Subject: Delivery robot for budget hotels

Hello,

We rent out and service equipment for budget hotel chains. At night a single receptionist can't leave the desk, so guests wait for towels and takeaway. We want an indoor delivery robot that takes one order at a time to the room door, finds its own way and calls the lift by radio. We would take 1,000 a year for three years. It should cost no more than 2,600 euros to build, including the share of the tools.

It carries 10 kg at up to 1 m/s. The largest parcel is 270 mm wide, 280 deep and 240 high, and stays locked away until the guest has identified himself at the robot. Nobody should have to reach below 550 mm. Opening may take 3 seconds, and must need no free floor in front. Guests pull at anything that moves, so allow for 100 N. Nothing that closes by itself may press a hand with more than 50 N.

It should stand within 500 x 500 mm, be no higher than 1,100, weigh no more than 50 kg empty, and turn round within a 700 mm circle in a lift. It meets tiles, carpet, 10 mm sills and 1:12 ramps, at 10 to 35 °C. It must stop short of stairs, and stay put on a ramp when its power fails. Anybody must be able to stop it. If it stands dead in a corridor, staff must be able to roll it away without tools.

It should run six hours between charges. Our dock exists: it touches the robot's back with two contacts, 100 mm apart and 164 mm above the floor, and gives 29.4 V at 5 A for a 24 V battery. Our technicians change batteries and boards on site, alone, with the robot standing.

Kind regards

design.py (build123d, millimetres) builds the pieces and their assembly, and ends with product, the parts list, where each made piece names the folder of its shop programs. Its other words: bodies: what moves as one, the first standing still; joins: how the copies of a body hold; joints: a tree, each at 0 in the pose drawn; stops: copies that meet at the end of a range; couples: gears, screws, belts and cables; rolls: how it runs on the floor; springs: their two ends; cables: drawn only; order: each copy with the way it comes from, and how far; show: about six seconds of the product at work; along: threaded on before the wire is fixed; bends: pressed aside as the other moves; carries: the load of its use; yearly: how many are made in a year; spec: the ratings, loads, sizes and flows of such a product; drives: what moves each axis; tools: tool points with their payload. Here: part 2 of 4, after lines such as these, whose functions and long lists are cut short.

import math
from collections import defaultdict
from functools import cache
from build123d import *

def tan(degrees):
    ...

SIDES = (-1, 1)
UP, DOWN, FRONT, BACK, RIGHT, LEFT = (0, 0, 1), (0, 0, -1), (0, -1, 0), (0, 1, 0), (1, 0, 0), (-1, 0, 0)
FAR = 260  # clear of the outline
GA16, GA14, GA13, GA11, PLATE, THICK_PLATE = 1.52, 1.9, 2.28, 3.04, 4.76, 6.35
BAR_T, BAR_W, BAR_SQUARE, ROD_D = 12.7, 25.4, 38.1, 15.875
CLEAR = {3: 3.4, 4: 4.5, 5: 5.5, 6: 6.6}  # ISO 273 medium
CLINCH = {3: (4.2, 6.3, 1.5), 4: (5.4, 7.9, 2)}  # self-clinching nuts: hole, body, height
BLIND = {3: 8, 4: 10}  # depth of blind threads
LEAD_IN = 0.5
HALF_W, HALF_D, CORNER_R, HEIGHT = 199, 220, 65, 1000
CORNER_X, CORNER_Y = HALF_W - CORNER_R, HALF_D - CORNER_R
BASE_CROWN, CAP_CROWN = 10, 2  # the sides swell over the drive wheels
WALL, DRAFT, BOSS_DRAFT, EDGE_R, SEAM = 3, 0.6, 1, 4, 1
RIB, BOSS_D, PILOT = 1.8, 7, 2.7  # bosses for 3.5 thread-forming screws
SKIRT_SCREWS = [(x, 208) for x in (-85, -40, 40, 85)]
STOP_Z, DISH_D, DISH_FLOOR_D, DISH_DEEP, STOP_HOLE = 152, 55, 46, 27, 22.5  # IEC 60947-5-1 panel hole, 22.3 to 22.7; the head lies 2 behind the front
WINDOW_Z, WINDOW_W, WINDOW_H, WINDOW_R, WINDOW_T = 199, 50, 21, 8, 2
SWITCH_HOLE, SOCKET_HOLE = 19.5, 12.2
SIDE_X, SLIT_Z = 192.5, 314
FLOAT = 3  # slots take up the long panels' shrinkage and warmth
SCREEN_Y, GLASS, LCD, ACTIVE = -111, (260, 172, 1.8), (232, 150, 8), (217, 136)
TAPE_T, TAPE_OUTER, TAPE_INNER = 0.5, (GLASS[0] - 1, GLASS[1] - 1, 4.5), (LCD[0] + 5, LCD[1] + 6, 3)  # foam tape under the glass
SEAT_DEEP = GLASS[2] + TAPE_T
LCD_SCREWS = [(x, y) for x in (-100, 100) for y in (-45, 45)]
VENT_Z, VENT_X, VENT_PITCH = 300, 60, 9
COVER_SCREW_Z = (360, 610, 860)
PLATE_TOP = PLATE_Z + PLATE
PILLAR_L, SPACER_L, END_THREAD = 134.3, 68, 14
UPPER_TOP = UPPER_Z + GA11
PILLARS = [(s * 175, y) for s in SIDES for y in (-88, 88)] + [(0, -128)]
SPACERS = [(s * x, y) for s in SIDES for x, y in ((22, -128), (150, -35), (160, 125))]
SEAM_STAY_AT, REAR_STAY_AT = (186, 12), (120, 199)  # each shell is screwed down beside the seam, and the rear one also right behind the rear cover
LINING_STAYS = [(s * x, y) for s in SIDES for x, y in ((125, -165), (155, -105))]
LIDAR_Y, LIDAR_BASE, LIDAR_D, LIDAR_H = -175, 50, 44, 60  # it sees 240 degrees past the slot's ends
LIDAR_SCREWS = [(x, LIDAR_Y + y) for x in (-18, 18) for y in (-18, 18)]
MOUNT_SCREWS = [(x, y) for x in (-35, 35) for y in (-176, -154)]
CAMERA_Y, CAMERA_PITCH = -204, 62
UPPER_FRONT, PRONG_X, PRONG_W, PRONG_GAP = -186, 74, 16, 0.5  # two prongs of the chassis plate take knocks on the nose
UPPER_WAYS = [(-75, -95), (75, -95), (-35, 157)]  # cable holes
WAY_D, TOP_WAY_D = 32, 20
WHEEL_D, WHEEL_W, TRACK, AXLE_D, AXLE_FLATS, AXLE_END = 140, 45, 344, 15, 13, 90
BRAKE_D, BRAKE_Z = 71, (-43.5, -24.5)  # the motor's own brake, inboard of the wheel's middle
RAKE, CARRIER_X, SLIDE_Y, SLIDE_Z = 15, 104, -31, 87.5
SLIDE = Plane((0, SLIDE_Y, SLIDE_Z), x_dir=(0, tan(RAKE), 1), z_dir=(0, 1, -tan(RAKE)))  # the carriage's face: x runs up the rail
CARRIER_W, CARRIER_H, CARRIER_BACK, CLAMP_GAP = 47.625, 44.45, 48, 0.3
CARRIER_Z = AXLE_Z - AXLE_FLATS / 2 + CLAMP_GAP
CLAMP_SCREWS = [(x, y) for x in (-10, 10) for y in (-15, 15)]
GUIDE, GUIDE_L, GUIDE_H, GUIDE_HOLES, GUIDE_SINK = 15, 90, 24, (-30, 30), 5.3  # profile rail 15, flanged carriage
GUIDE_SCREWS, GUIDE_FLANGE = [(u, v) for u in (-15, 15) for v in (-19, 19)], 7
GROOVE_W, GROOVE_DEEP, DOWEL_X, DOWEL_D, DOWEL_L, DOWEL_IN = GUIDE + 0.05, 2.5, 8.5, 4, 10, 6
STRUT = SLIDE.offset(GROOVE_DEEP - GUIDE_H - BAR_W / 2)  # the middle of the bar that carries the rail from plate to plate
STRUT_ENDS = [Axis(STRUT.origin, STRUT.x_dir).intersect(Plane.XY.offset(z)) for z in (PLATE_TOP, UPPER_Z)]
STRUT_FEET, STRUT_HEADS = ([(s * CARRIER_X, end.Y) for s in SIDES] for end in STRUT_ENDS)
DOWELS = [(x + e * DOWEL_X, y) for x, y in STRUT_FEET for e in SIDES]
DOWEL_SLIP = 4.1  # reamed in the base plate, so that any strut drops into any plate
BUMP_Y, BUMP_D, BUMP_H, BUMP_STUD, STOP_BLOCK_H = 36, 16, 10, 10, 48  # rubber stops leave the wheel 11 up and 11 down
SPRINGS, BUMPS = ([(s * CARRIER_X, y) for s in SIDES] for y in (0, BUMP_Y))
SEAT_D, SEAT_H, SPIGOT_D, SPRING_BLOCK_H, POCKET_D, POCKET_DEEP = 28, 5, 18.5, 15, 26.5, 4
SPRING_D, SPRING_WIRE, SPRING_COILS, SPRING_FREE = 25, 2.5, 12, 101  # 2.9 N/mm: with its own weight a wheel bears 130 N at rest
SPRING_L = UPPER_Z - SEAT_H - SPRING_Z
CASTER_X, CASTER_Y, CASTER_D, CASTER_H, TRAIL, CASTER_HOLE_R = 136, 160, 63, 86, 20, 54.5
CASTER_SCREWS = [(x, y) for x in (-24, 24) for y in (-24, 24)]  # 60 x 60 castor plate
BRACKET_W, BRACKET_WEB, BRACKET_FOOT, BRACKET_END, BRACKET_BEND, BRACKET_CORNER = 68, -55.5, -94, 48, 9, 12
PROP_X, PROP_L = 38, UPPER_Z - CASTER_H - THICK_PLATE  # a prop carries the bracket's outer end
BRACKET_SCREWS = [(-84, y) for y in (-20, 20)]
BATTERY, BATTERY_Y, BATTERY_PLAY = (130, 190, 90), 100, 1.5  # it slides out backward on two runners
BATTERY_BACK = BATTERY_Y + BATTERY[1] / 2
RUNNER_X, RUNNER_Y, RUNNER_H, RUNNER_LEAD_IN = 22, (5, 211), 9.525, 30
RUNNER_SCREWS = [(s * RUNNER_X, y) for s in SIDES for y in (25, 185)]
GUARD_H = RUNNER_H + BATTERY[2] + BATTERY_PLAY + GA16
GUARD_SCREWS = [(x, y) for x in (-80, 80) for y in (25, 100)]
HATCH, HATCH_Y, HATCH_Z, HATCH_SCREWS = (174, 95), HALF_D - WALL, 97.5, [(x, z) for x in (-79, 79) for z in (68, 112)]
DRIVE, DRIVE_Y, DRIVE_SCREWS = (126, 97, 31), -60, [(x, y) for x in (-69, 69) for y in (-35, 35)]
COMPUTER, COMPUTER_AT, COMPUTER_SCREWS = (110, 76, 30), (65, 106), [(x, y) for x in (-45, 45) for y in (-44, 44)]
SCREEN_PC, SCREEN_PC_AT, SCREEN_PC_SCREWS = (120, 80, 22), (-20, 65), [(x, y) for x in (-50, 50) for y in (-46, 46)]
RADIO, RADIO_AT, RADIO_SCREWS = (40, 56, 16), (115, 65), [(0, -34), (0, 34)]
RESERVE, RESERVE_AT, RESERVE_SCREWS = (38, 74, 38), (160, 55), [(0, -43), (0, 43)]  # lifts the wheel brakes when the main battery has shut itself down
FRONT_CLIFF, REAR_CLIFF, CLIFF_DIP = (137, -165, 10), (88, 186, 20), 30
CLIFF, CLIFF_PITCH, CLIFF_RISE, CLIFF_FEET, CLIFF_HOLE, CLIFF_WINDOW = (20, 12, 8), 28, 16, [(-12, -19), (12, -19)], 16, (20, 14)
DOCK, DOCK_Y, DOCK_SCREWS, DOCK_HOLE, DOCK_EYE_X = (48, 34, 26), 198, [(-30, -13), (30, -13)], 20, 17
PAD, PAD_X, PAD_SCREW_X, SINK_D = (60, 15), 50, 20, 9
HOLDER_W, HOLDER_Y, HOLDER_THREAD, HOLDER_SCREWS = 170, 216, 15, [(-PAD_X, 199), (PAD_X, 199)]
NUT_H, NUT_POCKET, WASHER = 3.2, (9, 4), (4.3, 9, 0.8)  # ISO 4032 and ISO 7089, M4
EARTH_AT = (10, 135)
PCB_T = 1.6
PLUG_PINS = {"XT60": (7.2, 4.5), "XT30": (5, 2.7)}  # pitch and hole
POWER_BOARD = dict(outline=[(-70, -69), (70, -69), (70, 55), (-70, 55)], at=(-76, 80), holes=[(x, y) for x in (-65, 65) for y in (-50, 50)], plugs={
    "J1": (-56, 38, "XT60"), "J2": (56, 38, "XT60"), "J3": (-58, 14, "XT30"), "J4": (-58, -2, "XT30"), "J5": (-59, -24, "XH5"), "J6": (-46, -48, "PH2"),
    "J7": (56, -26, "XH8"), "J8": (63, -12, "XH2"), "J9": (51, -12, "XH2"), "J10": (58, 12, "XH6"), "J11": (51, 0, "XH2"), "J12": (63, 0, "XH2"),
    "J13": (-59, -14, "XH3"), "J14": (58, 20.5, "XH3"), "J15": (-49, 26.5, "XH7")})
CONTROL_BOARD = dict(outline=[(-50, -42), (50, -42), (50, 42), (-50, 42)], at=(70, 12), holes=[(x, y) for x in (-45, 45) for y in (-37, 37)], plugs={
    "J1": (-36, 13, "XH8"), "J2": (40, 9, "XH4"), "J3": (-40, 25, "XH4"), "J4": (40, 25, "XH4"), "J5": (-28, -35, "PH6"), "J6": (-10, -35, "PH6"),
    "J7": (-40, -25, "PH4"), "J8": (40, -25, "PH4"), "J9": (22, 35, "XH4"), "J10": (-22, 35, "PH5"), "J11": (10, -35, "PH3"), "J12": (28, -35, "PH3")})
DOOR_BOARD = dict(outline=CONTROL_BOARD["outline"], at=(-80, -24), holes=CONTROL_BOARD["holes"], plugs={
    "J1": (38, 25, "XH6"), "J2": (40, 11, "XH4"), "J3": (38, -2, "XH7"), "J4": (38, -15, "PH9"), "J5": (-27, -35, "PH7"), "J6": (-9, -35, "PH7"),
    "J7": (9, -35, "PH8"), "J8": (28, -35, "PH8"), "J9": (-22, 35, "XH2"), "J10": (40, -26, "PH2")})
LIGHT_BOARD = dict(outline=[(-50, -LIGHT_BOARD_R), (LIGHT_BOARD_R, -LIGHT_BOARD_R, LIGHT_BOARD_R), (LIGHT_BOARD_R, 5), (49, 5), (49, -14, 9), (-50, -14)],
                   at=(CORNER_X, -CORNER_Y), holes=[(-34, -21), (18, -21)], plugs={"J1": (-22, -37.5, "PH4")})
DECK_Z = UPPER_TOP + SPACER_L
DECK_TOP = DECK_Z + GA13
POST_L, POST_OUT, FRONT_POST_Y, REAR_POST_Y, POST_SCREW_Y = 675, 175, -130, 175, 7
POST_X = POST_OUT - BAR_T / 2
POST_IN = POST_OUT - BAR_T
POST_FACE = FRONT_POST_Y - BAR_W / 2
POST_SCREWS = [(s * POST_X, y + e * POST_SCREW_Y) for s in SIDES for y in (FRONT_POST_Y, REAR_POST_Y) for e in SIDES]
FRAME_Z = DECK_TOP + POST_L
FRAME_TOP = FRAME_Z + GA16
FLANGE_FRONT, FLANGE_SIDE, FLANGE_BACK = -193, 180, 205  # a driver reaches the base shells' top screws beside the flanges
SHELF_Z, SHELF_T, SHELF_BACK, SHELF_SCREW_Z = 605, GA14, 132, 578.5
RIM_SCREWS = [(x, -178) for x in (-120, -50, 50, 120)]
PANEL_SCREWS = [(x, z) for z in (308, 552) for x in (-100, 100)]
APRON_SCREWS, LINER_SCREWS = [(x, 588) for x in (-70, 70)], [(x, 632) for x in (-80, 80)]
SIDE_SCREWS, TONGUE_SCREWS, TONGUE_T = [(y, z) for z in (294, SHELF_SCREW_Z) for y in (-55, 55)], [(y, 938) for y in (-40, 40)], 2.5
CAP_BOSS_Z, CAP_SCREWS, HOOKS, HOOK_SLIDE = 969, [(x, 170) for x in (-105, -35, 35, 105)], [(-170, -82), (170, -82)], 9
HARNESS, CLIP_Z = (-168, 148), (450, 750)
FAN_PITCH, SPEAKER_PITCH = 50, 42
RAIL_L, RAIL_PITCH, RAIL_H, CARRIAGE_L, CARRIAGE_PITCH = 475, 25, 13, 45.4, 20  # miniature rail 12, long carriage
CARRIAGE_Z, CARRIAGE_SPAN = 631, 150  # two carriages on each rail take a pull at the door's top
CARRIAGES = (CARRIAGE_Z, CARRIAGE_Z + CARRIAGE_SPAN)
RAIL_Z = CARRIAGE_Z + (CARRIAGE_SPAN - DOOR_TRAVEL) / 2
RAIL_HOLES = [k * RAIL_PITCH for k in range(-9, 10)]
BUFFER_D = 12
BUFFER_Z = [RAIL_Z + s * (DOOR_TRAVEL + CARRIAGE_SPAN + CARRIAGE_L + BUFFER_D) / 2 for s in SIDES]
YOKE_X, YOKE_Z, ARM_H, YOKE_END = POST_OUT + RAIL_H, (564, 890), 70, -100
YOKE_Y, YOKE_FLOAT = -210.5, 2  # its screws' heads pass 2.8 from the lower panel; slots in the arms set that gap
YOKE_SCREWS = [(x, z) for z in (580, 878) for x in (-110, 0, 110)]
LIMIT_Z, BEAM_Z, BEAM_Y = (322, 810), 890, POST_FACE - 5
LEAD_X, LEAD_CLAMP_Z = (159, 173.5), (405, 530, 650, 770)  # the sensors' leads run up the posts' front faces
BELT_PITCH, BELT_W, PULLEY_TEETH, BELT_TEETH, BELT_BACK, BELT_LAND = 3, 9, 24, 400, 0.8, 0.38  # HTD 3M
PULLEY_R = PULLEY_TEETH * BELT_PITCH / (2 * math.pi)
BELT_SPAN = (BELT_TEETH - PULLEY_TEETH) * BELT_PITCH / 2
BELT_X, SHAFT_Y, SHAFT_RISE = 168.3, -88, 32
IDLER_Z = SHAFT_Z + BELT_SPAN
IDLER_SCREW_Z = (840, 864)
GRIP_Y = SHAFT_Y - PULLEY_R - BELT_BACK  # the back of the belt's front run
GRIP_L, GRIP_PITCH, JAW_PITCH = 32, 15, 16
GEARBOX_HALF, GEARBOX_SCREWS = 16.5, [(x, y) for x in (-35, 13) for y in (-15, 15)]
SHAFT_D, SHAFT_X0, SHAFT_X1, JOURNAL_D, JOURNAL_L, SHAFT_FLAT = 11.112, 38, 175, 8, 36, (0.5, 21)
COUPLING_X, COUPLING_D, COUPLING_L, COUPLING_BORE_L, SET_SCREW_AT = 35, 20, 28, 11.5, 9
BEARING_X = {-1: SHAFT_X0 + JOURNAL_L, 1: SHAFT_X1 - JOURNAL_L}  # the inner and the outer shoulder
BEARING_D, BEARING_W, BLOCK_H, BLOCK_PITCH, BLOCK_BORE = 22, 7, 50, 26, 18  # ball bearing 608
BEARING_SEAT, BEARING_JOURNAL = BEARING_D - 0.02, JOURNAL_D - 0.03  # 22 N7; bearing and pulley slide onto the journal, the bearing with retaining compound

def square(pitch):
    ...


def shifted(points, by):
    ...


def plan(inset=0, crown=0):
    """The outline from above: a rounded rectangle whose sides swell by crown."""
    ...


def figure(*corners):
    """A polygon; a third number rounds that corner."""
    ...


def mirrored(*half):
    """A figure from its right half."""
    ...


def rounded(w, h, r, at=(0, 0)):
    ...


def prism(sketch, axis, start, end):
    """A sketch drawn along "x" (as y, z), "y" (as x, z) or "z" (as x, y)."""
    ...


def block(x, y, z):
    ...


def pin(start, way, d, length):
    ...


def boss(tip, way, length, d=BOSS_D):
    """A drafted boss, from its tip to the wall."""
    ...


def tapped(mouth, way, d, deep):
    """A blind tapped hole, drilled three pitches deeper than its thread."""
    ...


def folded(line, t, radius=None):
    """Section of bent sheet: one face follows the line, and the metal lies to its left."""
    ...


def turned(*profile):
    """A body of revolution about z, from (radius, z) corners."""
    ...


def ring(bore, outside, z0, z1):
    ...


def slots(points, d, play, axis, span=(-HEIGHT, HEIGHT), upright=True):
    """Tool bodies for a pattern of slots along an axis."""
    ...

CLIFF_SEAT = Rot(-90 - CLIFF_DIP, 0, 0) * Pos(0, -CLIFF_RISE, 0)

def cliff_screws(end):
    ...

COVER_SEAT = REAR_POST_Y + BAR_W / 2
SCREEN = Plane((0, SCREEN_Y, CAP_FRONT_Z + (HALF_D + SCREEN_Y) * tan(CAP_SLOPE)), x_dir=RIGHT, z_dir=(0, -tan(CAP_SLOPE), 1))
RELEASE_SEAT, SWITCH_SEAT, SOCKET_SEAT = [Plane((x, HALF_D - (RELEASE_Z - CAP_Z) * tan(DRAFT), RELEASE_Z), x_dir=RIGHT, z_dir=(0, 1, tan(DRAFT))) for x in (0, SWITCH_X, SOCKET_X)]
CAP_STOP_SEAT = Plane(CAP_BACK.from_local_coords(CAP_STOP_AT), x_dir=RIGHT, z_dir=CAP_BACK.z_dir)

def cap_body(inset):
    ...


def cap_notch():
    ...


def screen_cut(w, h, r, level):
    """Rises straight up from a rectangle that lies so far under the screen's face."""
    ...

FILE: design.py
@cache
def cap_skin():
    with BuildPart() as skin:
        add(cap_body(0))
        add(screen_cut(GLASS[0] + 0.8, GLASS[1] + 1.4, 5.4, SEAT_DEEP), mode=Mode.SUBTRACT)
        add(screen_cut(LCD[0] + 3, LCD[1] + 4, 2, SEAT_DEEP + WALL), mode=Mode.SUBTRACT)
    return skin.part


def make_top_cap(drilled=True):
    with BuildPart() as room:
        add(cap_body(WALL))
        add(screen_cut(GLASS[0] + 6, GLASS[1] + 7, 8, SEAT_DEEP + WALL), mode=Mode.SUBTRACT)  # ledge under the glass
        for x, y in LCD_SCREWS:  # pads for the screen bracket
            with BuildSketch(SCREEN.offset(-LCD[2])):
                with Locations((math.copysign(124, x), y)):
                    Circle(2)
            extrude(amount=5, dir=UP, mode=Mode.SUBTRACT)
        add([boss((x, y, CAP_BOSS_Z), UP, 24) for x, y in CAP_SCREWS + HOOKS], mode=Mode.SUBTRACT)
        add([pin((x, y, CAP_BOSS_Z), UP, PILOT, deep) for points, deep in ((CAP_SCREWS, 14), (HOOKS, 11)) for x, y in points])
    with BuildPart() as cap:
        add(cap_skin())
        add(room.part, mode=Mode.SUBTRACT)
        add(cap_notch(), mode=Mode.SUBTRACT)
        if drilled:
            for seat, d in ((RELEASE_SEAT, SWITCH_HOLE), (SWITCH_SEAT, SWITCH_HOLE), (SOCKET_SEAT, SOCKET_HOLE), (CAP_STOP_SEAT, STOP_HOLE)):
                with Locations(seat):
                    Cylinder(d / 2, 4 * WALL, mode=Mode.SUBTRACT)
    return cap.part


# ---------------------------------------------------------------- chassis

def holes(points, d, axis="z", span=(-HEIGHT, HEIGHT)):
    """Tool bodies for a pattern of holes along an axis."""
    start = {"x": lambda u, v: (span[0], u, v), "y": lambda u, v: (u, span[0], v), "z": lambda u, v: (u, v, span[0])}[axis]
    return [pin(start(u, v), {"x": RIGHT, "y": BACK, "z": UP}[axis], d, span[1] - span[0]) for u, v in points]


def board_holes(board):
    return shifted(board["holes"], board["at"])


CASTERS = [(s, e) for e in SIDES for s in SIDES]
BRACKET_HOLES = [(s * (CASTER_X + x), e * CASTER_Y + y) for s, e in CASTERS for x, y in BRACKET_SCREWS]
BASE_TAPS = {3: shifted(DRIVE_SCREWS, (0, DRIVE_Y)), 4: [(x, e * y) for x, y in SKIRT_SCREWS for e in SIDES] + GUARD_SCREWS + [EARTH_AT], 6: BUMPS}
PROPS = [(s * (CASTER_X + PROP_X), e * CASTER_Y) for s, e in CASTERS]
WHEEL_WELL = [(87, 26, 5), (126, 26, 3), (126, 38, 5), (146, 38, 3), (146, 74, 8), (FAR, 74)]


def make_base_plate(reamed=True):
    with BuildPart() as plate:
        with BuildSketch():
            add(plan(WALL + 1.5, BASE_CROWN))
            with Locations(*[(s * CASTER_X, e * CASTER_Y) for s, e in CASTERS]):
                Circle(CASTER_HOLE_R, mode=Mode.SUBTRACT)
            with Locations(*[(s * (CASTER_X + 14), e * (CASTER_Y + 14)) for s, e in CASTERS]):  # the castors' holes are open to the corners
                Rectangle(100, 100, mode=Mode.SUBTRACT)
            with PolarLocations(0, 2):  # wheel wells, with bays for the axle clamp and the brake
                add(figure(*WHEEL_WELL, *[(c[0], -c[1], *c[2:]) for c in WHEEL_WELL[::-1]]), mode=Mode.SUBTRACT)
        extrude(amount=PLATE)
        add(holes(PILLARS + BRACKET_HOLES + STRUT_FEET, CLEAR[6]) + holes(RUNNER_SCREWS, 4.8), mode=Mode.SUBTRACT)
        for d, points in BASE_TAPS.items():
            add(holes(points, d), mode=Mode.SUBTRACT)
        if reamed:
            add(holes(DOWELS, DOWEL_SLIP), mode=Mode.SUBTRACT)  # four dowel holes in one line set the wheels parallel
    return plate.part


def make_battery_hatch():
    with BuildPart() as hatch:
        with BuildSketch():
            RectangleRounded(*HATCH, 5)
        extrude(amount=GA16)
        add(holes(shifted(HATCH_SCREWS, (0, -HATCH_Z)), CLEAR[4]), mode=Mode.SUBTRACT)
    return hatch.part


def make_battery_runner():
    lean = RUNNER_H / 2 * tan(RUNNER_LEAD_IN)
    with BuildPart() as runner:
        with BuildSketch(Plane.YZ):
            add(figure((RUNNER_Y[0], 0), (RUNNER_Y[1] + lean, 0), (RUNNER_Y[1] - lean, RUNNER_H), (RUNNER_Y[0], RUNNER_H)))
        extrude(amount=BAR_T / 2, both=True)
        add(holes([(0, y) for _, y in RUNNER_SCREWS[:2]], 4), mode=Mode.SUBTRACT)
    return runner.part


SHELL_STAYS = [(s * SEAM_STAY_AT[0], e * SEAM_STAY_AT[1]) for e in SIDES for s in SIDES]
REAR_STAYS = [(s * REAR_STAY_AT[0], REAR_STAY_AT[1]) for s in SIDES]
LIGHT_STAYS = [(s * x, y) for s in SIDES for x, y in board_holes(LIGHT_BOARD)]
UNIT_SCREWS = shifted(COMPUTER_SCREWS, COMPUTER_AT) + shifted(DOCK_SCREWS, (0, DOCK_Y))
CHASSIS_NUTS = {3: board_holes(POWER_BOARD) + board_holes(CONTROL_BOARD) + UNIT_SCREWS + cliff_screws(1), 4: SHELL_STAYS + REAR_STAYS + LINING_STAYS + MOUNT_SCREWS}


def make_chassis_plate():
    with BuildPart() as plate:
        with BuildSketch():
            add(plan(13, BASE_CROWN))
            add(mirrored((FAR, UPPER_FRONT), (FAR, FAR)), mode=Mode.INTERSECT)
            with Locations(*[(s * PRONG_X, UPPER_FRONT) for s in SIDES]):
                RectangleRounded(PRONG_W, 2 * (HALF_D - WALL - PRONG_GAP + UPPER_FRONT), 2)
        extrude(amount=GA11)
        add(holes(PILLARS + STRUT_HEADS + SPRINGS + BUMPS + PROPS + SPACERS, CLEAR[6]) + holes(HOLDER_SCREWS, CLEAR[4]) + holes(UPPER_WAYS, WAY_D), mode=Mode.SUBTRACT)
        add(holes([p for p in LIDAR_SCREWS if p[1] > LIDAR_Y], 8), mode=Mode.SUBTRACT)  # room for screw heads
        for d, points in CHASSIS_NUTS.items():
            add(holes(points, CLINCH[d][0]), mode=Mode.SUBTRACT)
        add(holes(LIGHT_STAYS, CLINCH[3][0]), mode=Mode.SUBTRACT)
    return plate.part


def make_castor_bracket():
    rise = CASTER_H - PLATE_TOP
    with BuildPart() as bracket:
        with BuildSketch(Plane.XZ):
            add(folded([(BRACKET_FOOT, 0), (BRACKET_WEB, 0), (BRACKET_WEB, rise), (BRACKET_END, rise)], THICK_PLATE, BRACKET_BEND))
        extrude(amount=BRACKET_W / 2, both=True)
        chamfer(bracket.edges().filter_by(Axis.Z).group_by(Axis.X)[-1], BRACKET_CORNER)
        add(holes(CASTER_SCREWS + BRACKET_SCREWS, 6) + holes([(PROP_X, 0)], CLEAR[6]), mode=Mode.SUBTRACT)
    return bracket.part


def column(d, length):
    """A round bar, tapped M6 at both ends."""
    with BuildPart() as bar:
        Cylinder(d / 2, length, align=(Align.CENTER, Align.CENTER, Align.MIN))
        chamfer(bar.edges().filter_by(GeomType.CIRCLE), LEAD_IN)
        add([tapped((0, 0, 0), UP, 6, END_THREAD), tapped((0, 0, length), DOWN, 6, END_THREAD)], mode=Mode.SUBTRACT)
    return bar.part


def make_pillar():
    return column(ROD_D, PILLAR_L)


def make_deck_spacer():
    return column(ROD_D, SPACER_L)


def make_castor_prop():
    return column(ROD_D, PROP_L)


STRUT_FACES = [Plane(STRUT.location.inverse() * Plane(end, x_dir=RIGHT, z_dir=way).location) for end, way in zip(STRUT_ENDS, (UP, DOWN))]  # foot and head, looking into the bar
GROOVE_Z = BAR_W / 2 - GROOVE_DEEP
DOWEL_HOLE = (DOWEL_D - 0.02, DOWEL_IN + 2)  # reamed for a press fit


def make_rail_strut():
    """It lies along x. Both ends are cut at the rake, and the groove holds the rail in line."""
    foot = STRUT_FACES[0]
    with BuildPart() as strut:
        Box(2 * PILLAR_L, BAR_W, BAR_W)
        with Locations((0, 0, BAR_W / 2)):
            Box(2 * PILLAR_L, GROOVE_W, 2 * GROOVE_DEEP, mode=Mode.SUBTRACT)
        for end in STRUT_FACES:
            split(bisect_by=end)
            add(tapped(end.origin, end.z_dir, 6, END_THREAD), mode=Mode.SUBTRACT)
        add([tapped((u, 0, GROOVE_Z), DOWN, 4, BLIND[4]) for u in GUIDE_HOLES], mode=Mode.SUBTRACT)
        add([pin(foot.from_local_coords((e * DOWEL_X, 0)), foot.z_dir, *DOWEL_HOLE) for e in SIDES], mode=Mode.SUBTRACT)
    return strut.part


def make_spring_block():
    with BuildPart() as seat:
        with BuildSketch(Plane.XZ):
            add(figure((0, 0), (SEAT_D / 2, 0), (SEAT_D / 2, SEAT_H), (SPIGOT_D / 2, SEAT_H, 0.4), (SPIGOT_D / 2, SPRING_BLOCK_H), (0, SPRING_BLOCK_H)))
        revolve(axis=Axis.Z)
        chamfer(seat.edges().group_by(Axis.Z)[-1], LEAD_IN)
        add(holes([(0, 0)], 6), mode=Mode.SUBTRACT)
    return seat.part


def make_stop_block():
    return column(ROD_D, STOP_BLOCK_H)


def make_suspension_spring():
    return ring(SPRING_D - 2 * SPRING_WIRE, SPRING_D, 0, SPRING_L)


AXLE_SLOT = (AXLE_D + 0.1, AXLE_FLATS - CLAMP_GAP)
CARRIER_FACE = Plane(Pos(0, 0, -CARRIER_Z) * SLIDE.location)


def make_wheel_carrier():
    """It clamps the axle, and its raked face is screwed to the carriage. Its origin lies under the axle, on the clamp's face."""
    half, deep = AXLE_SLOT[0] / 2, AXLE_SLOT[1]
    with BuildPart() as carrier:
        with BuildSketch(Plane.YZ):
            Rectangle(2 * CARRIER_BACK, CARRIER_H, align=(Align.CENTER, Align.MIN))
            add(mirrored((half + LEAD_IN, 0), (half, LEAD_IN), (half, deep)), mode=Mode.SUBTRACT)  # the axle's upper flat bears on the slot's floor
        extrude(amount=CARRIER_W / 2, both=True)
        split(bisect_by=CARRIER_FACE)
        add(pin((0, 0, CARRIER_H), DOWN, POCKET_D, POCKET_DEEP), mode=Mode.SUBTRACT)  # the spring's seat
        chamfer(carrier.edges().filter_by(GeomType.CIRCLE).group_by(Axis.Z)[-1], LEAD_IN)
        add([tapped(CARRIER_FACE.from_local_coords(p), CARRIER_FACE.z_dir, 4, BLIND[4]) for p in GUIDE_SCREWS], mode=Mode.SUBTRACT)
        add([tapped((x, y, 0), UP, 6, END_THREAD) for x, y in CLAMP_SCREWS], mode=Mode.SUBTRACT)
    return carrier.part


def make_axle_clamp():
    with BuildPart() as clamp:
        with BuildSketch():
            RectangleRounded(38, 48, 3)
        extrude(amount=THICK_PLATE)
        add(holes(CLAMP_SCREWS, CLEAR[6]), mode=Mode.SUBTRACT)
    return clamp.part


def hat(half, high, foot, t):
    """Top-hat section, by its inside half width and its outside height."""
    return folded([(-foot, 0), (-half, 0), (-half, high - t), (half, high - t), (half, 0), (foot, 0)], t)


def make_battery_guard():
    """A tunnel for the battery, with a stop in front and two ears for the hatch behind."""
    half, front, under = BATTERY[0] / 2 + BATTERY_PLAY, BATTERY_BACK - BATTERY[1], GUARD_H - GA16
    screws = shifted(HATCH_SCREWS, (0, -PLATE_TOP))
    low, high = screws[0][1] - 10, screws[1][1] + 10
    with BuildPart() as guard:
        add(prism(hat(half, GUARD_H, WHEEL_WELL[0][0], GA16), "y", front + 5, BATTERY_BACK - 10))
        add(prism(figure((GUARD_SCREWS[1][1] + 15, -1), (FAR, -1), (FAR, low), (GUARD_SCREWS[1][1] + 15, low, 4)), "x", -FAR, FAR), mode=Mode.SUBTRACT)  # over the castor brackets
        add(prism(folded([(front, under - 50), (front, under), (front + 10, under)], GA16), "x", -55, 55))
        ear = prism(folded([(HATCH[0] / 2, HATCH_Y), (half, HATCH_Y), (half, BATTERY_Y)], GA16), "z", low, high)
        add([ear, ear.mirror(Plane.YZ)])
        add(holes(GUARD_SCREWS, CLEAR[4]) + holes(screws, CLINCH[4][0], "y"), mode=Mode.SUBTRACT)
    return guard.part


def make_sensor_bracket():
    tip = Vector(CLIFF_RISE + 7, 0).rotate(Axis.Z, 90 - CLIFF_DIP)
    with BuildPart() as bracket:
        with BuildSketch(Plane.YZ):
            add(folded([(CLIFF_FEET[0][1] - 5, 0), (0, 0), (tip.X, tip.Y)], GA13))
        extrude(amount=CLIFF_PITCH / 2 + 4.5, both=True)
        add(holes(CLIFF_FEET, CLEAR[3]), mode=Mode.SUBTRACT)
        add([CLIFF_SEAT * pin((s * CLIFF_PITCH / 2, 0, 0), DOWN, 3, GA13) for s in SIDES], mode=Mode.SUBTRACT)
    return bracket.part


def make_lidar_mount():
    eye = WINDOW_Z - UPPER_TOP
    with BuildPart() as mount:
        add(prism(folded([(CAMERA_Y, eye + 9), (CAMERA_Y, 0), (LIDAR_Y + 29, 0)], GA14), "x", -43, 43))
        add(holes(MOUNT_SCREWS, CLEAR[4]) + holes(LIDAR_SCREWS, CLEAR[3]), mode=Mode.SUBTRACT)
        add(holes([(s * CAMERA_PITCH / 2, eye) for s in SIDES], CLINCH[3][0], "y"), mode=Mode.SUBTRACT)
    return mount.part


PAD_SCREWS = [s * PAD_X + e * PAD_SCREW_X for s in SIDES for e in SIDES]


def make_contact_holder():
    d, deep = NUT_POCKET
    pocket = turned((0, 0), (d / 2, 0), (d / 2, deep), (0, deep + 0.3 * d))  # drilled, for the nuts behind the pads
    with BuildPart() as holder:
        Box(HOLDER_W, BAR_W, BAR_W, align=(Align.CENTER, Align.MAX, Align.CENTER))
        add(holes([(x, 0) for x in PAD_SCREWS], CLEAR[4], "y") + [Plane((x, 0, 0), z_dir=FRONT) * pocket for x in PAD_SCREWS], mode=Mode.SUBTRACT)
        add([tapped((x, y - HOLDER_Y, BAR_W / 2), DOWN, 4, HOLDER_THREAD) for x, y in HOLDER_SCREWS], mode=Mode.SUBTRACT)
    return holder.part


def make_charging_pad(drilled=True):
    with BuildPart() as pad:
        with BuildSketch():
            RectangleRounded(*PAD, 2.5)
        extrude(amount=PLATE)
        if drilled:
            with Locations(*[(s * PAD_SCREW_X, 0, PLATE) for s in SIDES]):
                CounterSinkHole(CLEAR[4] / 2, SINK_D / 2, counter_sink_angle=90)  # ISO 10642 M4
    return pad.part


# ---------------------------------------------------------------- tower frame

FAN_SCREWS, SPEAKER_SCREWS = shifted(square(FAN_PITCH), (VENT_X, VENT_Z)), shifted(square(SPEAKER_PITCH), (-VENT_X, VENT_Z))
DECK_WINDOW = [(-147, 22, 6), (19, 22, 6), (19, -32, 6), (138, -32, 6), (138, 160, 20), (-60, 160, 20), (-80, 138, 10), (-147, 138, 6)]


def make_deck():
    z, side_top = DECK_Z, SIDE_SCREWS[0][1] + 8
    with BuildPart() as deck:
        add(prism(mirrored((POST_OUT, FLANGE_FRONT + 6, 20), (POST_OUT, COVER_SEAT + 3, 3)), "z", z, DECK_TOP))
        add(prism(folded([(-FLANGE_SIDE, side_top), (-FLANGE_SIDE, z), (FLANGE_SIDE, z), (FLANGE_SIDE, side_top)], GA13), "y", -145, 185))
        add(prism(folded([(FLANGE_FRONT, PANEL_SCREWS[0][1] + 8), (FLANGE_FRONT, z), (FLANGE_BACK, z), (FLANGE_BACK, VENT_Z + 36)], GA13), "x", -110, 110))
        add(prism(figure(*DECK_WINDOW), "z", z, DECK_TOP), mode=Mode.SUBTRACT)  # with the rear cover off, a hand reaches fuse, plugs, boards and computer
        add(holes(SPACERS, CLEAR[6]) + holes(POST_SCREWS, CLEAR[5]), mode=Mode.SUBTRACT)
        add(holes(RIM_SCREWS + MOTOR_FEET, CLINCH[4][0]) + holes(board_holes(DOOR_BOARD) + cliff_screws(-1), CLINCH[3][0]) + holes(BLOCK_FEET, CLEAR[4]), mode=Mode.SUBTRACT)
        add([slots(SIDE_SCREWS[:2], 3.9, FLOAT, "x")] + holes(PANEL_SCREWS[:2], 3.9, "y", (-FAR, 0)), mode=Mode.SUBTRACT)
        for points, d in ((FAN_SCREWS, CLINCH[4][0]), (SPEAKER_SCREWS, CLINCH[3][0]), ([(VENT_X, VENT_Z)], 57), ([(-VENT_X, VENT_Z)], 48)):
            add(holes(points, d, "y", (0, FAR)), mode=Mode.SUBTRACT)
    return deck.part


def make_shelf():
    z, low = SHELF_Z, SHELF_Z - SHELF_T
    front, back = FLANGE_FRONT + SHELF_T, SHELF_BACK + SHELF_T
    with BuildPart() as shelf:
        add(prism(mirrored((151, FLANGE_FRONT + 5, 12), (151, COVER_SEAT + 4, 3), (114, COVER_SEAT + 4, 5), (114, SHELF_BACK - 4, 5)), "z", low, z))
        add(prism(folded([(front, PANEL_SCREWS[2][1] - 8), (front, low), (back, low), (back, LINER_SCREWS[0][1] + 8)], SHELF_T), "x", -108, 108))
        for x, y, half in ((POST_IN, FRONT_POST_Y, 11), (POST_IN, REAR_POST_Y, 11), (FLANGE_SIDE, 32, 98)):  # tabs on the posts, flanges for the side shells
            tab = prism(folded([(120, low), (x - SHELF_T, low), (x - SHELF_T, SHELF_SCREW_Z - 9)], SHELF_T), "y", y - half, y + half)
            add([tab, tab.mirror(Plane.YZ)])
        add(holes([(y, SHELF_SCREW_Z) for y in (FRONT_POST_Y, REAR_POST_Y)], CLEAR[5], "x") + holes(SIDE_SCREWS[2:], 3.9, "x"), mode=Mode.SUBTRACT)
        for y in (-75, 50):
            add(prism(rounded(180, 85, 15, (0, y)), "z", low, z), mode=Mode.SUBTRACT)
        add(holes(PANEL_SCREWS[2:] + APRON_SCREWS + LINER_SCREWS, 3.9, "y"), mode=Mode.SUBTRACT)
    return shelf.part


HEAD_SCREWS = shifted(SCREEN_PC_SCREWS, SCREEN_PC_AT) + shifted(RADIO_SCREWS, RADIO_AT) + shifted(RESERVE_SCREWS, RESERVE_AT)


def make_top_frame():
    z, top, step = FRAME_Z, TONGUE_SCREWS[0][1] + 9, 150
    with BuildPart() as frame:
        add(prism(mirrored((186, POST_FACE - 5, 5), (186, 165, 10), (174, COVER_SEAT + 3, 5), (130, COVER_SEAT + 3, 5), (130, step - 5, 5)), "z", z, FRAME_TOP))
        add(prism(folded([(-SIDE_X, top), (-SIDE_X, z), (SIDE_X, z), (SIDE_X, top)], GA16), "y", -135, 135))
        add(prism(folded([(0, z), (step, z), (step, CAP_BOSS_Z - GA16), (CAP_SCREWS[0][1] + 10, CAP_BOSS_Z - GA16)], GA16), "x", -118, 118))  # ledge for the cap
        add(prism(rounded(270, 110, 15, (0, -60)), "z", z, FRAME_TOP), mode=Mode.SUBTRACT)
        for x, y in HOOKS:
            add(prism(rounded(16, 19, 1, (x, y + 6.5)), "z", z, FRAME_TOP), mode=Mode.SUBTRACT)
        add(holes(POST_SCREWS, CLEAR[5]) + holes(CAP_SCREWS, 3.9) + holes(HEAD_SCREWS, CLINCH[3][0]) + holes([HARNESS], TOP_WAY_D), mode=Mode.SUBTRACT)
        add(holes(TONGUE_SCREWS, CLINCH[4][0], "x"), mode=Mode.SUBTRACT)
    return frame.part


POST_THREAD, SENSOR_THREAD, SENSOR_SCREW_Z = 13, 7, (*LIMIT_Z, *LEAD_CLAMP_Z, BEAM_Z)
FRONT_POST_TAPS = {3: [RAIL_Z + k for k in RAIL_HOLES] + BUFFER_Z, 4: IDLER_SCREW_Z, 5: [SHELF_SCREW_Z]}  # across the bar, by size
REAR_POST_TAPS = {4: CLIP_Z, 5: [SHELF_SCREW_Z]}


def post_bar(taps):
    with BuildPart() as post:
        Box(BAR_T, BAR_W, POST_L, align=(Align.CENTER, Align.CENTER, Align.MIN))
        add([tapped((0, e * POST_SCREW_Y, z), way, 5, POST_THREAD) for e in SIDES for z, way in ((0, UP), (POST_L, DOWN))], mode=Mode.SUBTRACT)
        for d, heights in taps.items():
            add(holes([(0, z - DECK_TOP) for z in heights], d, "x"), mode=Mode.SUBTRACT)
    return post.part


def make_front_post():
    with BuildPart() as post:
        add(post_bar(FRONT_POST_TAPS))
        add([tapped((0, -BAR_W / 2, z - DECK_TOP), BACK, 3, SENSOR_THREAD) for z in SENSOR_SCREW_Z], mode=Mode.SUBTRACT)
    return post.part


def make_rear_post():
    with BuildPart() as post:
        add(post_bar(REAR_POST_TAPS))
        add([tapped((0, BAR_W / 2, z - DECK_TOP), FRONT, 4, BLIND[4]) for z in COVER_SCREW_Z], mode=Mode.SUBTRACT)
    return post.part

def make_cap_hook():
    drop = CAP_BOSS_Z - FRAME_Z + 0.1
    with BuildPart() as hook:
        add(prism(folded([(22, -drop), (14, -drop), (14, 0), (-7, 0)], GA16), "x", -7, 7))
        add(holes([(0, 0)], 3.9), mode=Mode.SUBTRACT)
    return hook.part


def make_screen_tape():  # sticks on both sides, and shears as the cap grows against the glass
    with BuildPart() as tape:
        with BuildSketch():
            RectangleRounded(*TAPE_OUTER)
            RectangleRounded(*TAPE_INNER, mode=Mode.SUBTRACT)
        extrude(amount=TAPE_T)
    return tape.part


def make_screen_bracket():
    with BuildPart() as bracket:
        with BuildSketch():
            RectangleRounded(260, 112, 6)
            RectangleRounded(170, 64, 10, mode=Mode.SUBTRACT)
        extrude(amount=GA16)
        add(holes(LCD_SCREWS, CLEAR[3]), mode=Mode.SUBTRACT)
    return bracket.part


# ---------------------------------------------------------------- door drive

MOTOR_FEET = [(GEARBOX_HALF + 20, SHAFT_Y + y) for y in (-20, 36)]
BLOCK_FEET = [(s * (x + end * BAR_T / 2), SHAFT_Y + e * BLOCK_PITCH / 2) for s in SIDES for end, x in BEARING_X.items() for e in SIDES]
CARRIAGE_SCREWS = [p for z in CARRIAGES for p in shifted(square(CARRIAGE_PITCH), (FRONT_POST_Y, z))]
GRIP_SCREWS = [(GRIP_Y - BAR_T / 2, CARRIAGE_Z + e * GRIP_PITCH / 2) for e in SIDES]


def make_door_yoke():
    """The door's smooth inner skin. Its rolled corners are the door's uprights, and two arms a side pass through the slits."""
    arms = [c for z in CARRIAGES for c in ((-CORNER_Y, z - ARM_H / 2, 3), (YOKE_END, z - ARM_H / 2, 5), (YOKE_END, z + ARM_H / 2, 5), (-CORNER_Y, z + ARM_H / 2, 3))]
    low, high = YOKE_Z
    with BuildPart() as yoke:
        with BuildSketch(Plane.XY.offset(low)):
            add(folded([(YOKE_X, YOKE_END), (YOKE_X, YOKE_Y), (-YOKE_X, YOKE_Y), (-YOKE_X, YOKE_END)], GA14, YOKE_X - CORNER_X))
        extrude(amount=high - low)
        add(prism(figure((-FAR, low), (-CORNER_Y, low), *arms, (-CORNER_Y, high), (-FAR, high)), "x", -FAR, FAR), mode=Mode.INTERSECT)
        add(slots(CARRIAGE_SCREWS + GRIP_SCREWS, CLEAR[3], YOKE_FLOAT, "x", upright=False), mode=Mode.SUBTRACT)
        add([slots(YOKE_SCREWS[:3], CLEAR[3], YOKE_FLOAT, "y")] + holes(YOKE_SCREWS[3:], CLEAR[3], "y"), mode=Mode.SUBTRACT)  # the door grows downward when warm
    return yoke.part


def make_motor_bracket():
    with BuildPart() as bracket:
        add(prism(folded([(0, SHAFT_RISE + 23), (0, 0), (29, 0)], GA13), "y", -28, 44))
        add(holes([(-u, SHAFT_RISE + v) for u, v in GEARBOX_SCREWS], CLEAR[4], "x") + holes([(0, SHAFT_RISE)], 13.4, "x"), mode=Mode.SUBTRACT)
        add(holes(shifted(MOTOR_FEET, (-GEARBOX_HALF, -SHAFT_Y)), CLEAR[4]), mode=Mode.SUBTRACT)
    return bracket.part


SHAFT_L = SHAFT_X1 - SHAFT_X0


def make_half_shaft():
    r = JOURNAL_D / 2
    with BuildPart() as shaft:
        Cylinder(BEARING_JOURNAL / 2, SHAFT_L, align=(Align.CENTER, Align.CENTER, Align.MIN))
        chamfer(shaft.edges().filter_by(GeomType.CIRCLE), LEAD_IN)
        add(pin((0, 0, JOURNAL_L), UP, SHAFT_D, SHAFT_L - 2 * JOURNAL_L))  # its shoulders lie between the two bearings
        for z in (0, SHAFT_L - SHAFT_FLAT[1]):  # flats for the set screws of coupling and pulley
            add(block((r - SHAFT_FLAT[0], r + 1), (-r, r), (z, z + SHAFT_FLAT[1])), mode=Mode.SUBTRACT)
    return shaft.part


def make_bearing_block():
    with BuildPart() as housing:
        add(block((-BAR_SQUARE / 2, BAR_SQUARE / 2), (-SHAFT_RISE, BLOCK_H - SHAFT_RISE), (-BAR_T, 0)))
        with BuildSketch(Plane.XZ):  # seat with a shoulder for the outer ring
            add(figure((0, 0), (BEARING_SEAT / 2 + LEAD_IN, 0), (BEARING_SEAT / 2, -LEAD_IN), (BEARING_SEAT / 2, -BEARING_W), (BLOCK_BORE / 2, -BEARING_W), (BLOCK_BORE / 2, -BAR_T), (0, -BAR_T)))
        revolve(axis=Axis.Z, mode=Mode.SUBTRACT)
        add([tapped((e * BLOCK_PITCH / 2, -SHAFT_RISE, -BAR_T / 2), BACK, 4, BLIND[4]) for e in SIDES], mode=Mode.SUBTRACT)
    return housing.part


def make_belt_block():
    with BuildPart() as grip:
        add(block((-GRIP_L, 0), (-BAR_T, 0), (-BAR_W / 2, BAR_W / 2)))
        add([tapped((0, -BAR_T / 2, e * GRIP_PITCH / 2), LEFT, 3, BLIND[3]) for e in SIDES], mode=Mode.SUBTRACT)
        add(holes([(BELT_X - YOKE_X + e * JAW_PITCH / 2, 0) for e in SIDES], 3, "y"), mode=Mode.SUBTRACT)
    return grip.part


JAW_W, JAW_T, JAW_TOOTH = 25, 3.5, 1.15
JAW_SECTION = [(JAW_T, -10), (JAW_T, 10), (0, 10), *[(y, (2.5 - k) * BELT_PITCH + z) for k in range(6) for y, z in ((0, 0.8), (-JAW_TOOTH, 0.38), (-JAW_TOOTH, -0.38), (0, -0.8))], (0, -10)]


def make_belt_jaw():
    with BuildPart() as jaw:
        with BuildSketch(Plane.YZ):  # six teeth of the HTD 3M pitch
            add(figure(*JAW_SECTION))
        extrude(amount=JAW_W / 2, both=True)
        add(holes([(e * JAW_PITCH / 2, 0) for e in SIDES], CLEAR[3], "y"), mode=Mode.SUBTRACT)
    return jaw.part


def make_idler_plate():
    post = FRONT_POST_Y - SHAFT_Y
    with BuildPart() as plate:
        with BuildSketch():
            add(figure((post - 12, -16, 3), (11, -12, 6), (11, 12, 6), (post + 12, 28, 6), (post - 12, 28, 3)))
            with Locations(*[(post, z - IDLER_Z) for z in IDLER_SCREW_Z]):  # slots to tension the belt
                SlotCenterToCenter(6, CLEAR[4], rotation=90, mode=Mode.SUBTRACT)
            Circle(2.5, mode=Mode.SUBTRACT)
        extrude(amount=GA11)
    return plate.part


# ---------------------------------------------------------------- circuit boards

def bare_board(board):
    with BuildPart() as pcb:
        with BuildSketch():
            add(figure(*board["outline"]))
            with Locations(*board["holes"]):
                Circle(1.6, mode=Mode.SUBTRACT)
            for x, y, kind in board["plugs"].values():
                if kind in PLUG_PINS:
                    pitch, d = PLUG_PINS[kind]
                    with Locations(*[(x + s * pitch / 2, y) for s in SIDES]):
                        Circle(d / 2, mode=Mode.SUBTRACT)
        extrude(amount=PCB_T)
    return pcb.part


def make_power_board():
    return bare_board(POWER_BOARD)


def make_controller_board():
    return bare_board(CONTROL_BOARD)


def make_door_board():
    return bare_board(DOOR_BOARD)


def make_light_board():
    return bare_board(LIGHT_BOARD)


# ---------------------------------------------------------------- bought units

ON_BASE = (Align.CENTER, Align.CENTER, Align.MIN)
HUB_R, HUB_BEARING, HUB_BEARING_Z, STACK = 60, (15, 32, 9), (-18, 9), 22  # hub motor: z points outward


def make_hub_axle():
    shoulder = CARRIER_X + CARRIER_W / 2 - TRACK / 2
    with BuildPart() as axle:
        add(turned((4, -AXLE_END), (AXLE_D / 2, -AXLE_END), (AXLE_D / 2, -9), (9.5, -9), (9.5, 9), (AXLE_D / 2, 9), (AXLE_D / 2, 18), (0, 18), (0, -6), (4, -6)))
        add([block((s * AXLE_FLATS / 2, s * AXLE_D), (-AXLE_D, AXLE_D), (-AXLE_END, shoulder)) for s in SIDES], mode=Mode.SUBTRACT)
    return axle.part


def make_hub_stator():
    with BuildPart() as stator:
        with BuildSketch():
            Circle(50.5)
            Circle(30, mode=Mode.SUBTRACT)
            with PolarLocations(45, 24):
                Rectangle(16, 2.5, mode=Mode.SUBTRACT)
        extrude(amount=STACK / 2, both=True)
        add([ring(19, 60, -2, 2), ring(19, 26, -6, 6)])
    return stator.part


def make_hub_encoder():
    return ring(28, 56, -4, -2)


def make_hub_magnets():
    with BuildPart() as rotor:
        with BuildSketch():
            Circle(HUB_R - 3)
            Circle(HUB_R - 6, mode=Mode.SUBTRACT)
            with PolarLocations(52.8, 20):  # ten pole pairs
                Rectangle(3.4, 13)
        extrude(amount=STACK / 2 + 1, both=True)
    return rotor.part


def make_hub_shell():
    return turned((0, 19), (13, 19), (13, 18), (16, 18), (16, 9), (20, 9), (22, 17), (HUB_R - 3, 17), (HUB_R - 3, -17), (HUB_R, -17), (HUB_R, 20), (26, 20), (22, 22), (0, 22))


def make_hub_cover():
    with BuildPart() as cover:
        add(turned((13, -23), (20, -23), (26, -20), (HUB_R, -20), (HUB_R, -17), (22, -17), (20, -9), (16, -9), (16, -18), (13, -18)))
        with Locations((0, 0, -22)):
            with PolarLocations(HUB_R - 5, 6):  # cover screws
                Cylinder(2.8, 2, align=ON_BASE)
    return cover.part


def make_hub_seal():
    return turned((13, -23), (13, -19), (AXLE_D / 2 + 1, -19), (AXLE_D / 2 - 0.6, -20.5), (AXLE_D / 2 - 0.6, -21), (AXLE_D / 2 + 1, -23))  # the lip presses on the axle


def make_hub_brake():  # magnet, springs, armature and end plate, keyed to the axle, are drawn as one
    (back, face), r = BRAKE_Z, BRAKE_D / 2
    return turned((AXLE_D / 2, back), (r, back, 1), (r, face), (20, face), (20, face - 2), (r - 4, face - 2), (r - 4, face - 5), (AXLE_D / 2, face - 5))


def make_hub_brake_disc():  # lining and the splined hub that the cover turns
    face, r = BRAKE_Z[1], BRAKE_D / 2 - 5
    return turned((13, -23), (18, -23), (18, face - 2.1), (r, face - 2.1), (r, face - 4.9), (13, face - 4.9))


def make_hub_tyre():
    with BuildPart() as tyre:
        add(turned((HUB_R, -WHEEL_W / 2), (WHEEL_D / 2, -WHEEL_W / 2, 6), (WHEEL_D / 2, WHEEL_W / 2, 6), (HUB_R, WHEEL_W / 2)))
        add([ring(WHEEL_D - 4, WHEEL_D + 2, z - 1, z + 1) for z in (-12, -4, 4, 12)], mode=Mode.SUBTRACT)
    return tyre.part


def make_inner_ring(bore, outside, width):
    return ring(bore, bore + 0.32 * (outside - bore), 0, width)


def make_outer_ring(bore, outside, width):
    return ring(bore + 0.32 * (outside - bore) + 0.2, outside, 0, width)


CASTER_AXLE = (0, TRAIL, CASTER_D / 2 - CASTER_H)


def make_castor_plate():
    with BuildPart() as plate:
        add(prism(rounded(60, 60, 5), "z", -2, 0))
        add(turned((0, -2), (14, -2), (18, -5.8), (4, -5.8), (4, -12.2), (6, -12.2), (4, -14), (0, -14)))  # upper race and king pin
        add(holes(CASTER_SCREWS, 6.4), mode=Mode.SUBTRACT)
    return plate.part


def make_castor_fork():
    _, y, z = CASTER_AXLE
    with BuildPart() as fork:
        add(prism(folded([(-12.5, -70), (-12.5, -12), (12.5, -12), (12.5, -70)], 2, 3), "y", -40, 40))
        add(prism(figure((-20, -10), (-20, -18), (y - 4, z - 8, 6), (y + 9, z - 8, 6), (20, -10)), "x", -20, 20), mode=Mode.INTERSECT)
        add(turned((0, -10), (20, -10), (18, -6), (0, -6)))  # lower race
        add(holes([(0, 0)], 8.2), mode=Mode.SUBTRACT)
        add(pin((-18, y, z), RIGHT, 6, 36))
        add([pin((s * 14.5, y, z), (s, 0, 0), 10, 4) for s in SIDES])
    return fork.part


def make_castor_wheel():
    half = [(3.1, 12.3), (7.5, 12.3), (7.5, 4), (21, 4), (22, 10), (CASTER_D / 2, 10, 4)]
    return turned(*half, *[(c[0], -c[1], *c[2:]) for c in half[::-1]])


def guide_section(play):
    w = GUIDE / 2 + play
    return mirrored((w, 0), (w, 6.8), (w - 2, 8.7), (w - 2, 10.2), (w, 12), (w, GUIDE + play))


def make_wheel_rail():
    with BuildPart() as rail:
        add(prism(guide_section(0), "x", -GUIDE_L / 2, GUIDE_L / 2))
        with Locations(*[(u, 0, GUIDE) for u in GUIDE_HOLES]):
            CounterBoreHole(CLEAR[4] / 2, 3.75, GUIDE_SINK)
    return rail.part


def make_wheel_carriage():  # its flange takes M4 screws from the rail's side
    with BuildPart() as carriage:
        add(prism(mirrored((16, 4.3), (16, 15.1), (23.5, 15.1), (23.5, GUIDE_H)), "x", -19.7, 19.7))
        add(block((-30.7, 30.7), (-15.5, 15.5), (4.3, GUIDE_H - 1)))  # end caps and seals
        add(prism(guide_section(0.05), "x", -GUIDE_L, GUIDE_L), mode=Mode.SUBTRACT)
        add(holes(GUIDE_SCREWS, 4.3) + holes(GUIDE_SCREWS, 7.5, span=(0, GUIDE_H - GUIDE_FLANGE)), mode=Mode.SUBTRACT)
    return carriage.part


def rail_section(play):
    return mirrored((6 + play, 0), (6 + play, 3.6), (5 + play, 4.6), (5 + play, 5.4), (6 + play, 6.4), (6 + play, 8 + play))


def make_door_rail():
    with BuildPart() as rail:
        add(prism(rail_section(0), "x", -RAIL_L / 2, RAIL_L / 2))
        with Locations(*[(x, 0, 8) for x in RAIL_HOLES]):
            CounterBoreHole(1.75, 3, 4.5)
    return rail.part


def make_door_carriage():
    with BuildPart() as carriage:
        add(block((-16.2, 16.2), (-13.5, 13.5), (3, RAIL_H)))
        add(block((-CARRIAGE_L / 2, CARRIAGE_L / 2), (-13, 13), (3, RAIL_H - 0.5)))  # end caps
        add(prism(rail_section(0.05), "x", -CARRIAGE_L, CARRIAGE_L), mode=Mode.SUBTRACT)
        add(holes(square(CARRIAGE_PITCH), 3, span=(RAIL_H - 4.5, RAIL_H)), mode=Mode.SUBTRACT)
    return carriage.part


def make_door_buffer():
    return turned((1.6, 0), (BUFFER_D / 2, 0), (BUFFER_D / 2, 10, 1), (3, 10), (3, 4), (1.6, 4))


GEARMOTOR_END = -104


def make_door_gearmotor():
    with BuildPart() as motor:
        add(prism(rounded(58, 40, 3, (-11, 0)), "z", -GEARBOX_HALF, GEARBOX_HALF))
        add(pin((0, 0, GEARBOX_HALF), UP, 13, 1))
        add(pin((-40, 0, 0), LEFT, 31.5, 52))
        add(pin((GEARMOTOR_END, 0, 0), RIGHT, 28, 12))  # Hall encoder and terminals
        add(holes([(0, 0)], JOURNAL_D + 0.1) + holes(GEARBOX_SCREWS, 4, span=(GEARBOX_HALF - 7, GEARBOX_HALF)), mode=Mode.SUBTRACT)
    return motor.part


def make_gearmotor_shaft():
    end = GEARBOX_HALF + 15
    with BuildPart() as shaft:
        Cylinder(JOURNAL_D / 2 - 0.01, 2 * end)
        chamfer(shaft.edges().filter_by(GeomType.CIRCLE), 0.4)
        add([block((3, 5), (-4, 4), (s * (end - 12), s * end)) for s in SIDES], mode=Mode.SUBTRACT)
    return shaft.part


def make_shaft_coupling():  # two hubs and the disc that slides between them are drawn as one
    with BuildPart() as coupling:
        Cylinder(COUPLING_D / 2, COUPLING_L)
        add([pin((0, 0, s * COUPLING_L / 2), (0, 0, -s), JOURNAL_D, COUPLING_BORE_L) for s in SIDES], mode=Mode.SUBTRACT)
        chamfer([e for e in coupling.edges().filter_by(GeomType.CIRCLE) if abs(e.arc_center.Z) > COUPLING_BORE_L], LEAD_IN)
        add(ring(COUPLING_D - 1, COUPLING_D + 1, -2.5, 2.5), mode=Mode.SUBTRACT)
        add([pin((0, 0, s * SET_SCREW_AT), RIGHT, 4, COUPLING_D) for s in SIDES], mode=Mode.SUBTRACT)
    return coupling.part


PULLEY_HALF, PULLEY_HUB = 6.35, 7.5


def toothed_wheel(bore):
    r = PULLEY_R - BELT_LAND
    with BuildPart() as wheel:
        with BuildSketch():
            Circle(r)
            with PolarLocations(r, PULLEY_TEETH, start_angle=180 / PULLEY_TEETH):
                add(figure((0.2, -1.2), (0.2, 1.2), (-1.28, 0.6), (-1.28, -0.6)), mode=Mode.SUBTRACT)
        extrude(amount=PULLEY_HALF - 1.2, both=True)
        add([pin((0, 0, s * PULLEY_HALF), (0, 0, -s), 26, 1.2) for s in SIDES])
        add(holes([(0, 0)], bore), mode=Mode.SUBTRACT)
    return wheel.part


def make_door_pulley():
    with BuildPart() as pulley:
        add(toothed_wheel(JOURNAL_D))
        add(ring(JOURNAL_D, 16, -PULLEY_HALF - PULLEY_HUB, -PULLEY_HALF))
        add(pin((0, 0, -PULLEY_HALF - PULLEY_HUB / 2), RIGHT, 4, 9), mode=Mode.SUBTRACT)
    return pulley.part


def make_idler_wheel():
    return toothed_wheel(9.1)


def make_idler_core():
    return ring(5.05, 9, BELT_X - POST_OUT, POST_OUT - BELT_X)


def belt_point(s, h):
    """The point s along the belt and h outside its pitch line; the pulleys stand at x = 0 and x = BELT_SPAN."""
    half, r = BELT_TEETH * BELT_PITCH / 2, PULLEY_R + h
    if s >= half:
        x, y = belt_point(s - half, h)
        return BELT_SPAN - x, -y
    angle = max(s - BELT_SPAN, 0) / PULLEY_R
    return min(s, BELT_SPAN) + r * math.sin(angle), r * math.cos(angle)


def make_door_belt():
    tooth = [(-1.05, 0), (-0.5, JAW_TOOTH), (0.5, JAW_TOOTH), (1.05, 0)]
    inside = [belt_point((k + 0.5) * BELT_PITCH + s, -BELT_LAND - deep) for k in range(BELT_TEETH) for s, deep in tooth]
    with BuildSketch() as back:
        with Locations((BELT_SPAN / 2, 0)):
            SlotCenterToCenter(BELT_SPAN, 2 * (PULLEY_R + BELT_BACK))
    with BuildPart() as belt:
        extrude(Face(back.wire(), [Wire.make_polygon(inside)]), amount=BELT_W, dir=UP, clean=False)
    return belt.part


STOP_RISE, STOP_TRAVEL = 25, 5


def make_stop_body():
    with BuildPart() as body:
        add(turned((0, -13), (11, -13), (11, 0), (14.5, 0), (14.5, 5, 1), (9.1, 5), (9.1, -6), (0, -6)))
    return body.part


def make_stop_head():
    with BuildPart() as head:
        add(turned((0, -1), (9, -1), (9, 5 + STOP_TRAVEL), (15.5, 5 + STOP_TRAVEL, 1), (15.5, STOP_RISE, 6), (0, STOP_RISE)))
        with BuildSketch(Plane.XY.offset(STOP_RISE)):  # the way to turn it free
            for angle in (0, 120, 240):
                SlotArc(CenterArc((0, 0), 7, angle, 80), 1.6)
        extrude(amount=-0.7, mode=Mode.SUBTRACT)
    return head.part


def make_stop_contacts():
    with BuildPart() as contacts:
        add(prism(rounded(29, 29, 2), "z", -19, -13))
        add([block((-19, 19), (s * 0.2, s * 10), (-47, -19)) for s in SIDES])
    return contacts.part


def make_nut(d, flats, high):
    with BuildPart() as nut:
        with BuildSketch():
            RegularPolygon(flats / 2, 6, major_radius=False)
            Circle(d / 2, mode=Mode.SUBTRACT)
        extrude(amount=high)
    return nut.part


def make_panel_switch():
    return turned((0, -28), (8, -28), (8, -16), (9.5, -16), (9.5, 0), (11, 0), (10, 2), (7.5, 2), (7.5, 1.2), (7, 1.2), (7, 2), (0, 2))


def make_charge_socket():
    return turned((0, -18), (4, -18), (4, -14), (6, -14), (6, 0), (7.5, 0), (7.5, 2), (3.15, 2), (3.15, -8), (1.2, -8), (1.2, 0), (0, 0))


LIDAR_BASE_H = 29


def make_lidar():
    with BuildPart() as lidar:
        add(prism(rounded(LIDAR_BASE, LIDAR_BASE, 6), "z", 0, LIDAR_BASE_H))
        add(turned((0, LIDAR_BASE_H), (LIDAR_D / 2, LIDAR_BASE_H), (LIDAR_D / 2, LIDAR_BASE_H + 8), (LIDAR_D / 2 - 3, LIDAR_H, 2), (0, LIDAR_H)))
        add(holes(shifted(LIDAR_SCREWS, (0, -LIDAR_Y)), 3, span=(0, 6)), mode=Mode.SUBTRACT)
    return lidar.part


EAR_T = 2


def make_cased_unit(size, screws, fins=0):
    """An electronic unit in its case, on a flange that takes M3 screws."""
    w, d, h = size
    with BuildPart() as unit:
        add(prism(rounded(w, d, 2), "z", 0, h))
        add(prism(rounded(max(w, 2 * max(x for x, _ in screws) + 8), max(d, 2 * max(y for _, y in screws) + 8), 2), "z", 0, EAR_T))
        add(holes(screws, CLEAR[3]), mode=Mode.SUBTRACT)
        if fins:
            with Locations((0, 0, h)):
                with GridLocations(8, 0, fins, 1):
                    Box(5, d, 12, mode=Mode.SUBTRACT)
    return unit.part


def make_post_sensor(x0, x1):
    """A small block sensor, held by one M3 screw along z."""
    with BuildPart() as sensor:
        add(block((x0, x1), (-4, 4), (0, 10)))
        add(holes([(0, 0)], 3.2) + holes([(0, 0)], 6, span=(7, 10)), mode=Mode.SUBTRACT)
    return sensor.part


def make_lead_clamp():
    with BuildPart() as clamp:
        add(make_post_sensor(LEAD_X[0] - POST_X - 2.4, LEAD_X[1] - POST_X + 2.4))
        add(holes([(x - POST_X, POST_FACE - BEAM_Y) for x in LEAD_X], 2.7, "y"), mode=Mode.SUBTRACT)
    return clamp.part


def make_screen_glass():  # its clear middle is drawn with the panel that is bonded behind it
    with BuildPart() as glass:
        with BuildSketch():
            RectangleRounded(GLASS[0], GLASS[1], 5)
            Rectangle(*ACTIVE, mode=Mode.SUBTRACT)
        extrude(amount=-GLASS[2])
    return glass.part


def make_screen_panel():
    with BuildPart() as panel:
        add(prism(rounded(LCD[0], LCD[1], 2), "z", -LCD[2], -GLASS[2]))
        Box(*ACTIVE, GLASS[2], align=(Align.CENTER, Align.CENTER, Align.MAX))
        add(holes(LCD_SCREWS, 3, span=(-LCD[2], 5 - LCD[2])), mode=Mode.SUBTRACT)
    return panel.part


FAN_T = 15


def make_fan_frame():
    with BuildPart() as frame:
        add(prism(rounded(60, 60, 4), "z", 0, FAN_T))
        add(holes([(0, 0)], 57) + holes(square(FAN_PITCH), 4.3), mode=Mode.SUBTRACT)
        with PolarLocations(20, 3):
            Box(19, 3, 2.4, align=ON_BASE)
        add(turned((0, 0), (14.5, 0), (14.5, 2.4), (4, 2.4), (4, 12), (0, 12)))
    return frame.part


def make_fan_rotor():
    with BuildPart() as rotor:
        add(turned((4.05, 3), (14.5, 3), (14.5, 14), (0, 14), (0, 12.1), (4.05, 12.1)))
        with Locations((0, 0, 8.5)):
            with PolarLocations(19.5, 7):
                Box(14, 13, 1, rotation=(42, 0, 0))
    return rotor.part


def make_loudspeaker():
    with BuildPart() as speaker:
        add(prism(rounded(52, 52, 5), "z", 0, EAR_T))
        add(turned((0, 0), (24, 0), (24, 4), (14, 18), (20, 18), (20, 32), (0, 32)))
        add(turned((0, 0), (22, 0), (8, 11), (0, 8)), mode=Mode.SUBTRACT)
        add(holes(square(SPEAKER_PITCH), CLEAR[3]), mode=Mode.SUBTRACT)
    return speaker.part


def make_slab(w, d, h, r=1):
    with BuildPart() as slab:
        with BuildSketch():
            RectangleRounded(w, d, r)
        extrude(amount=h)
    return slab.part
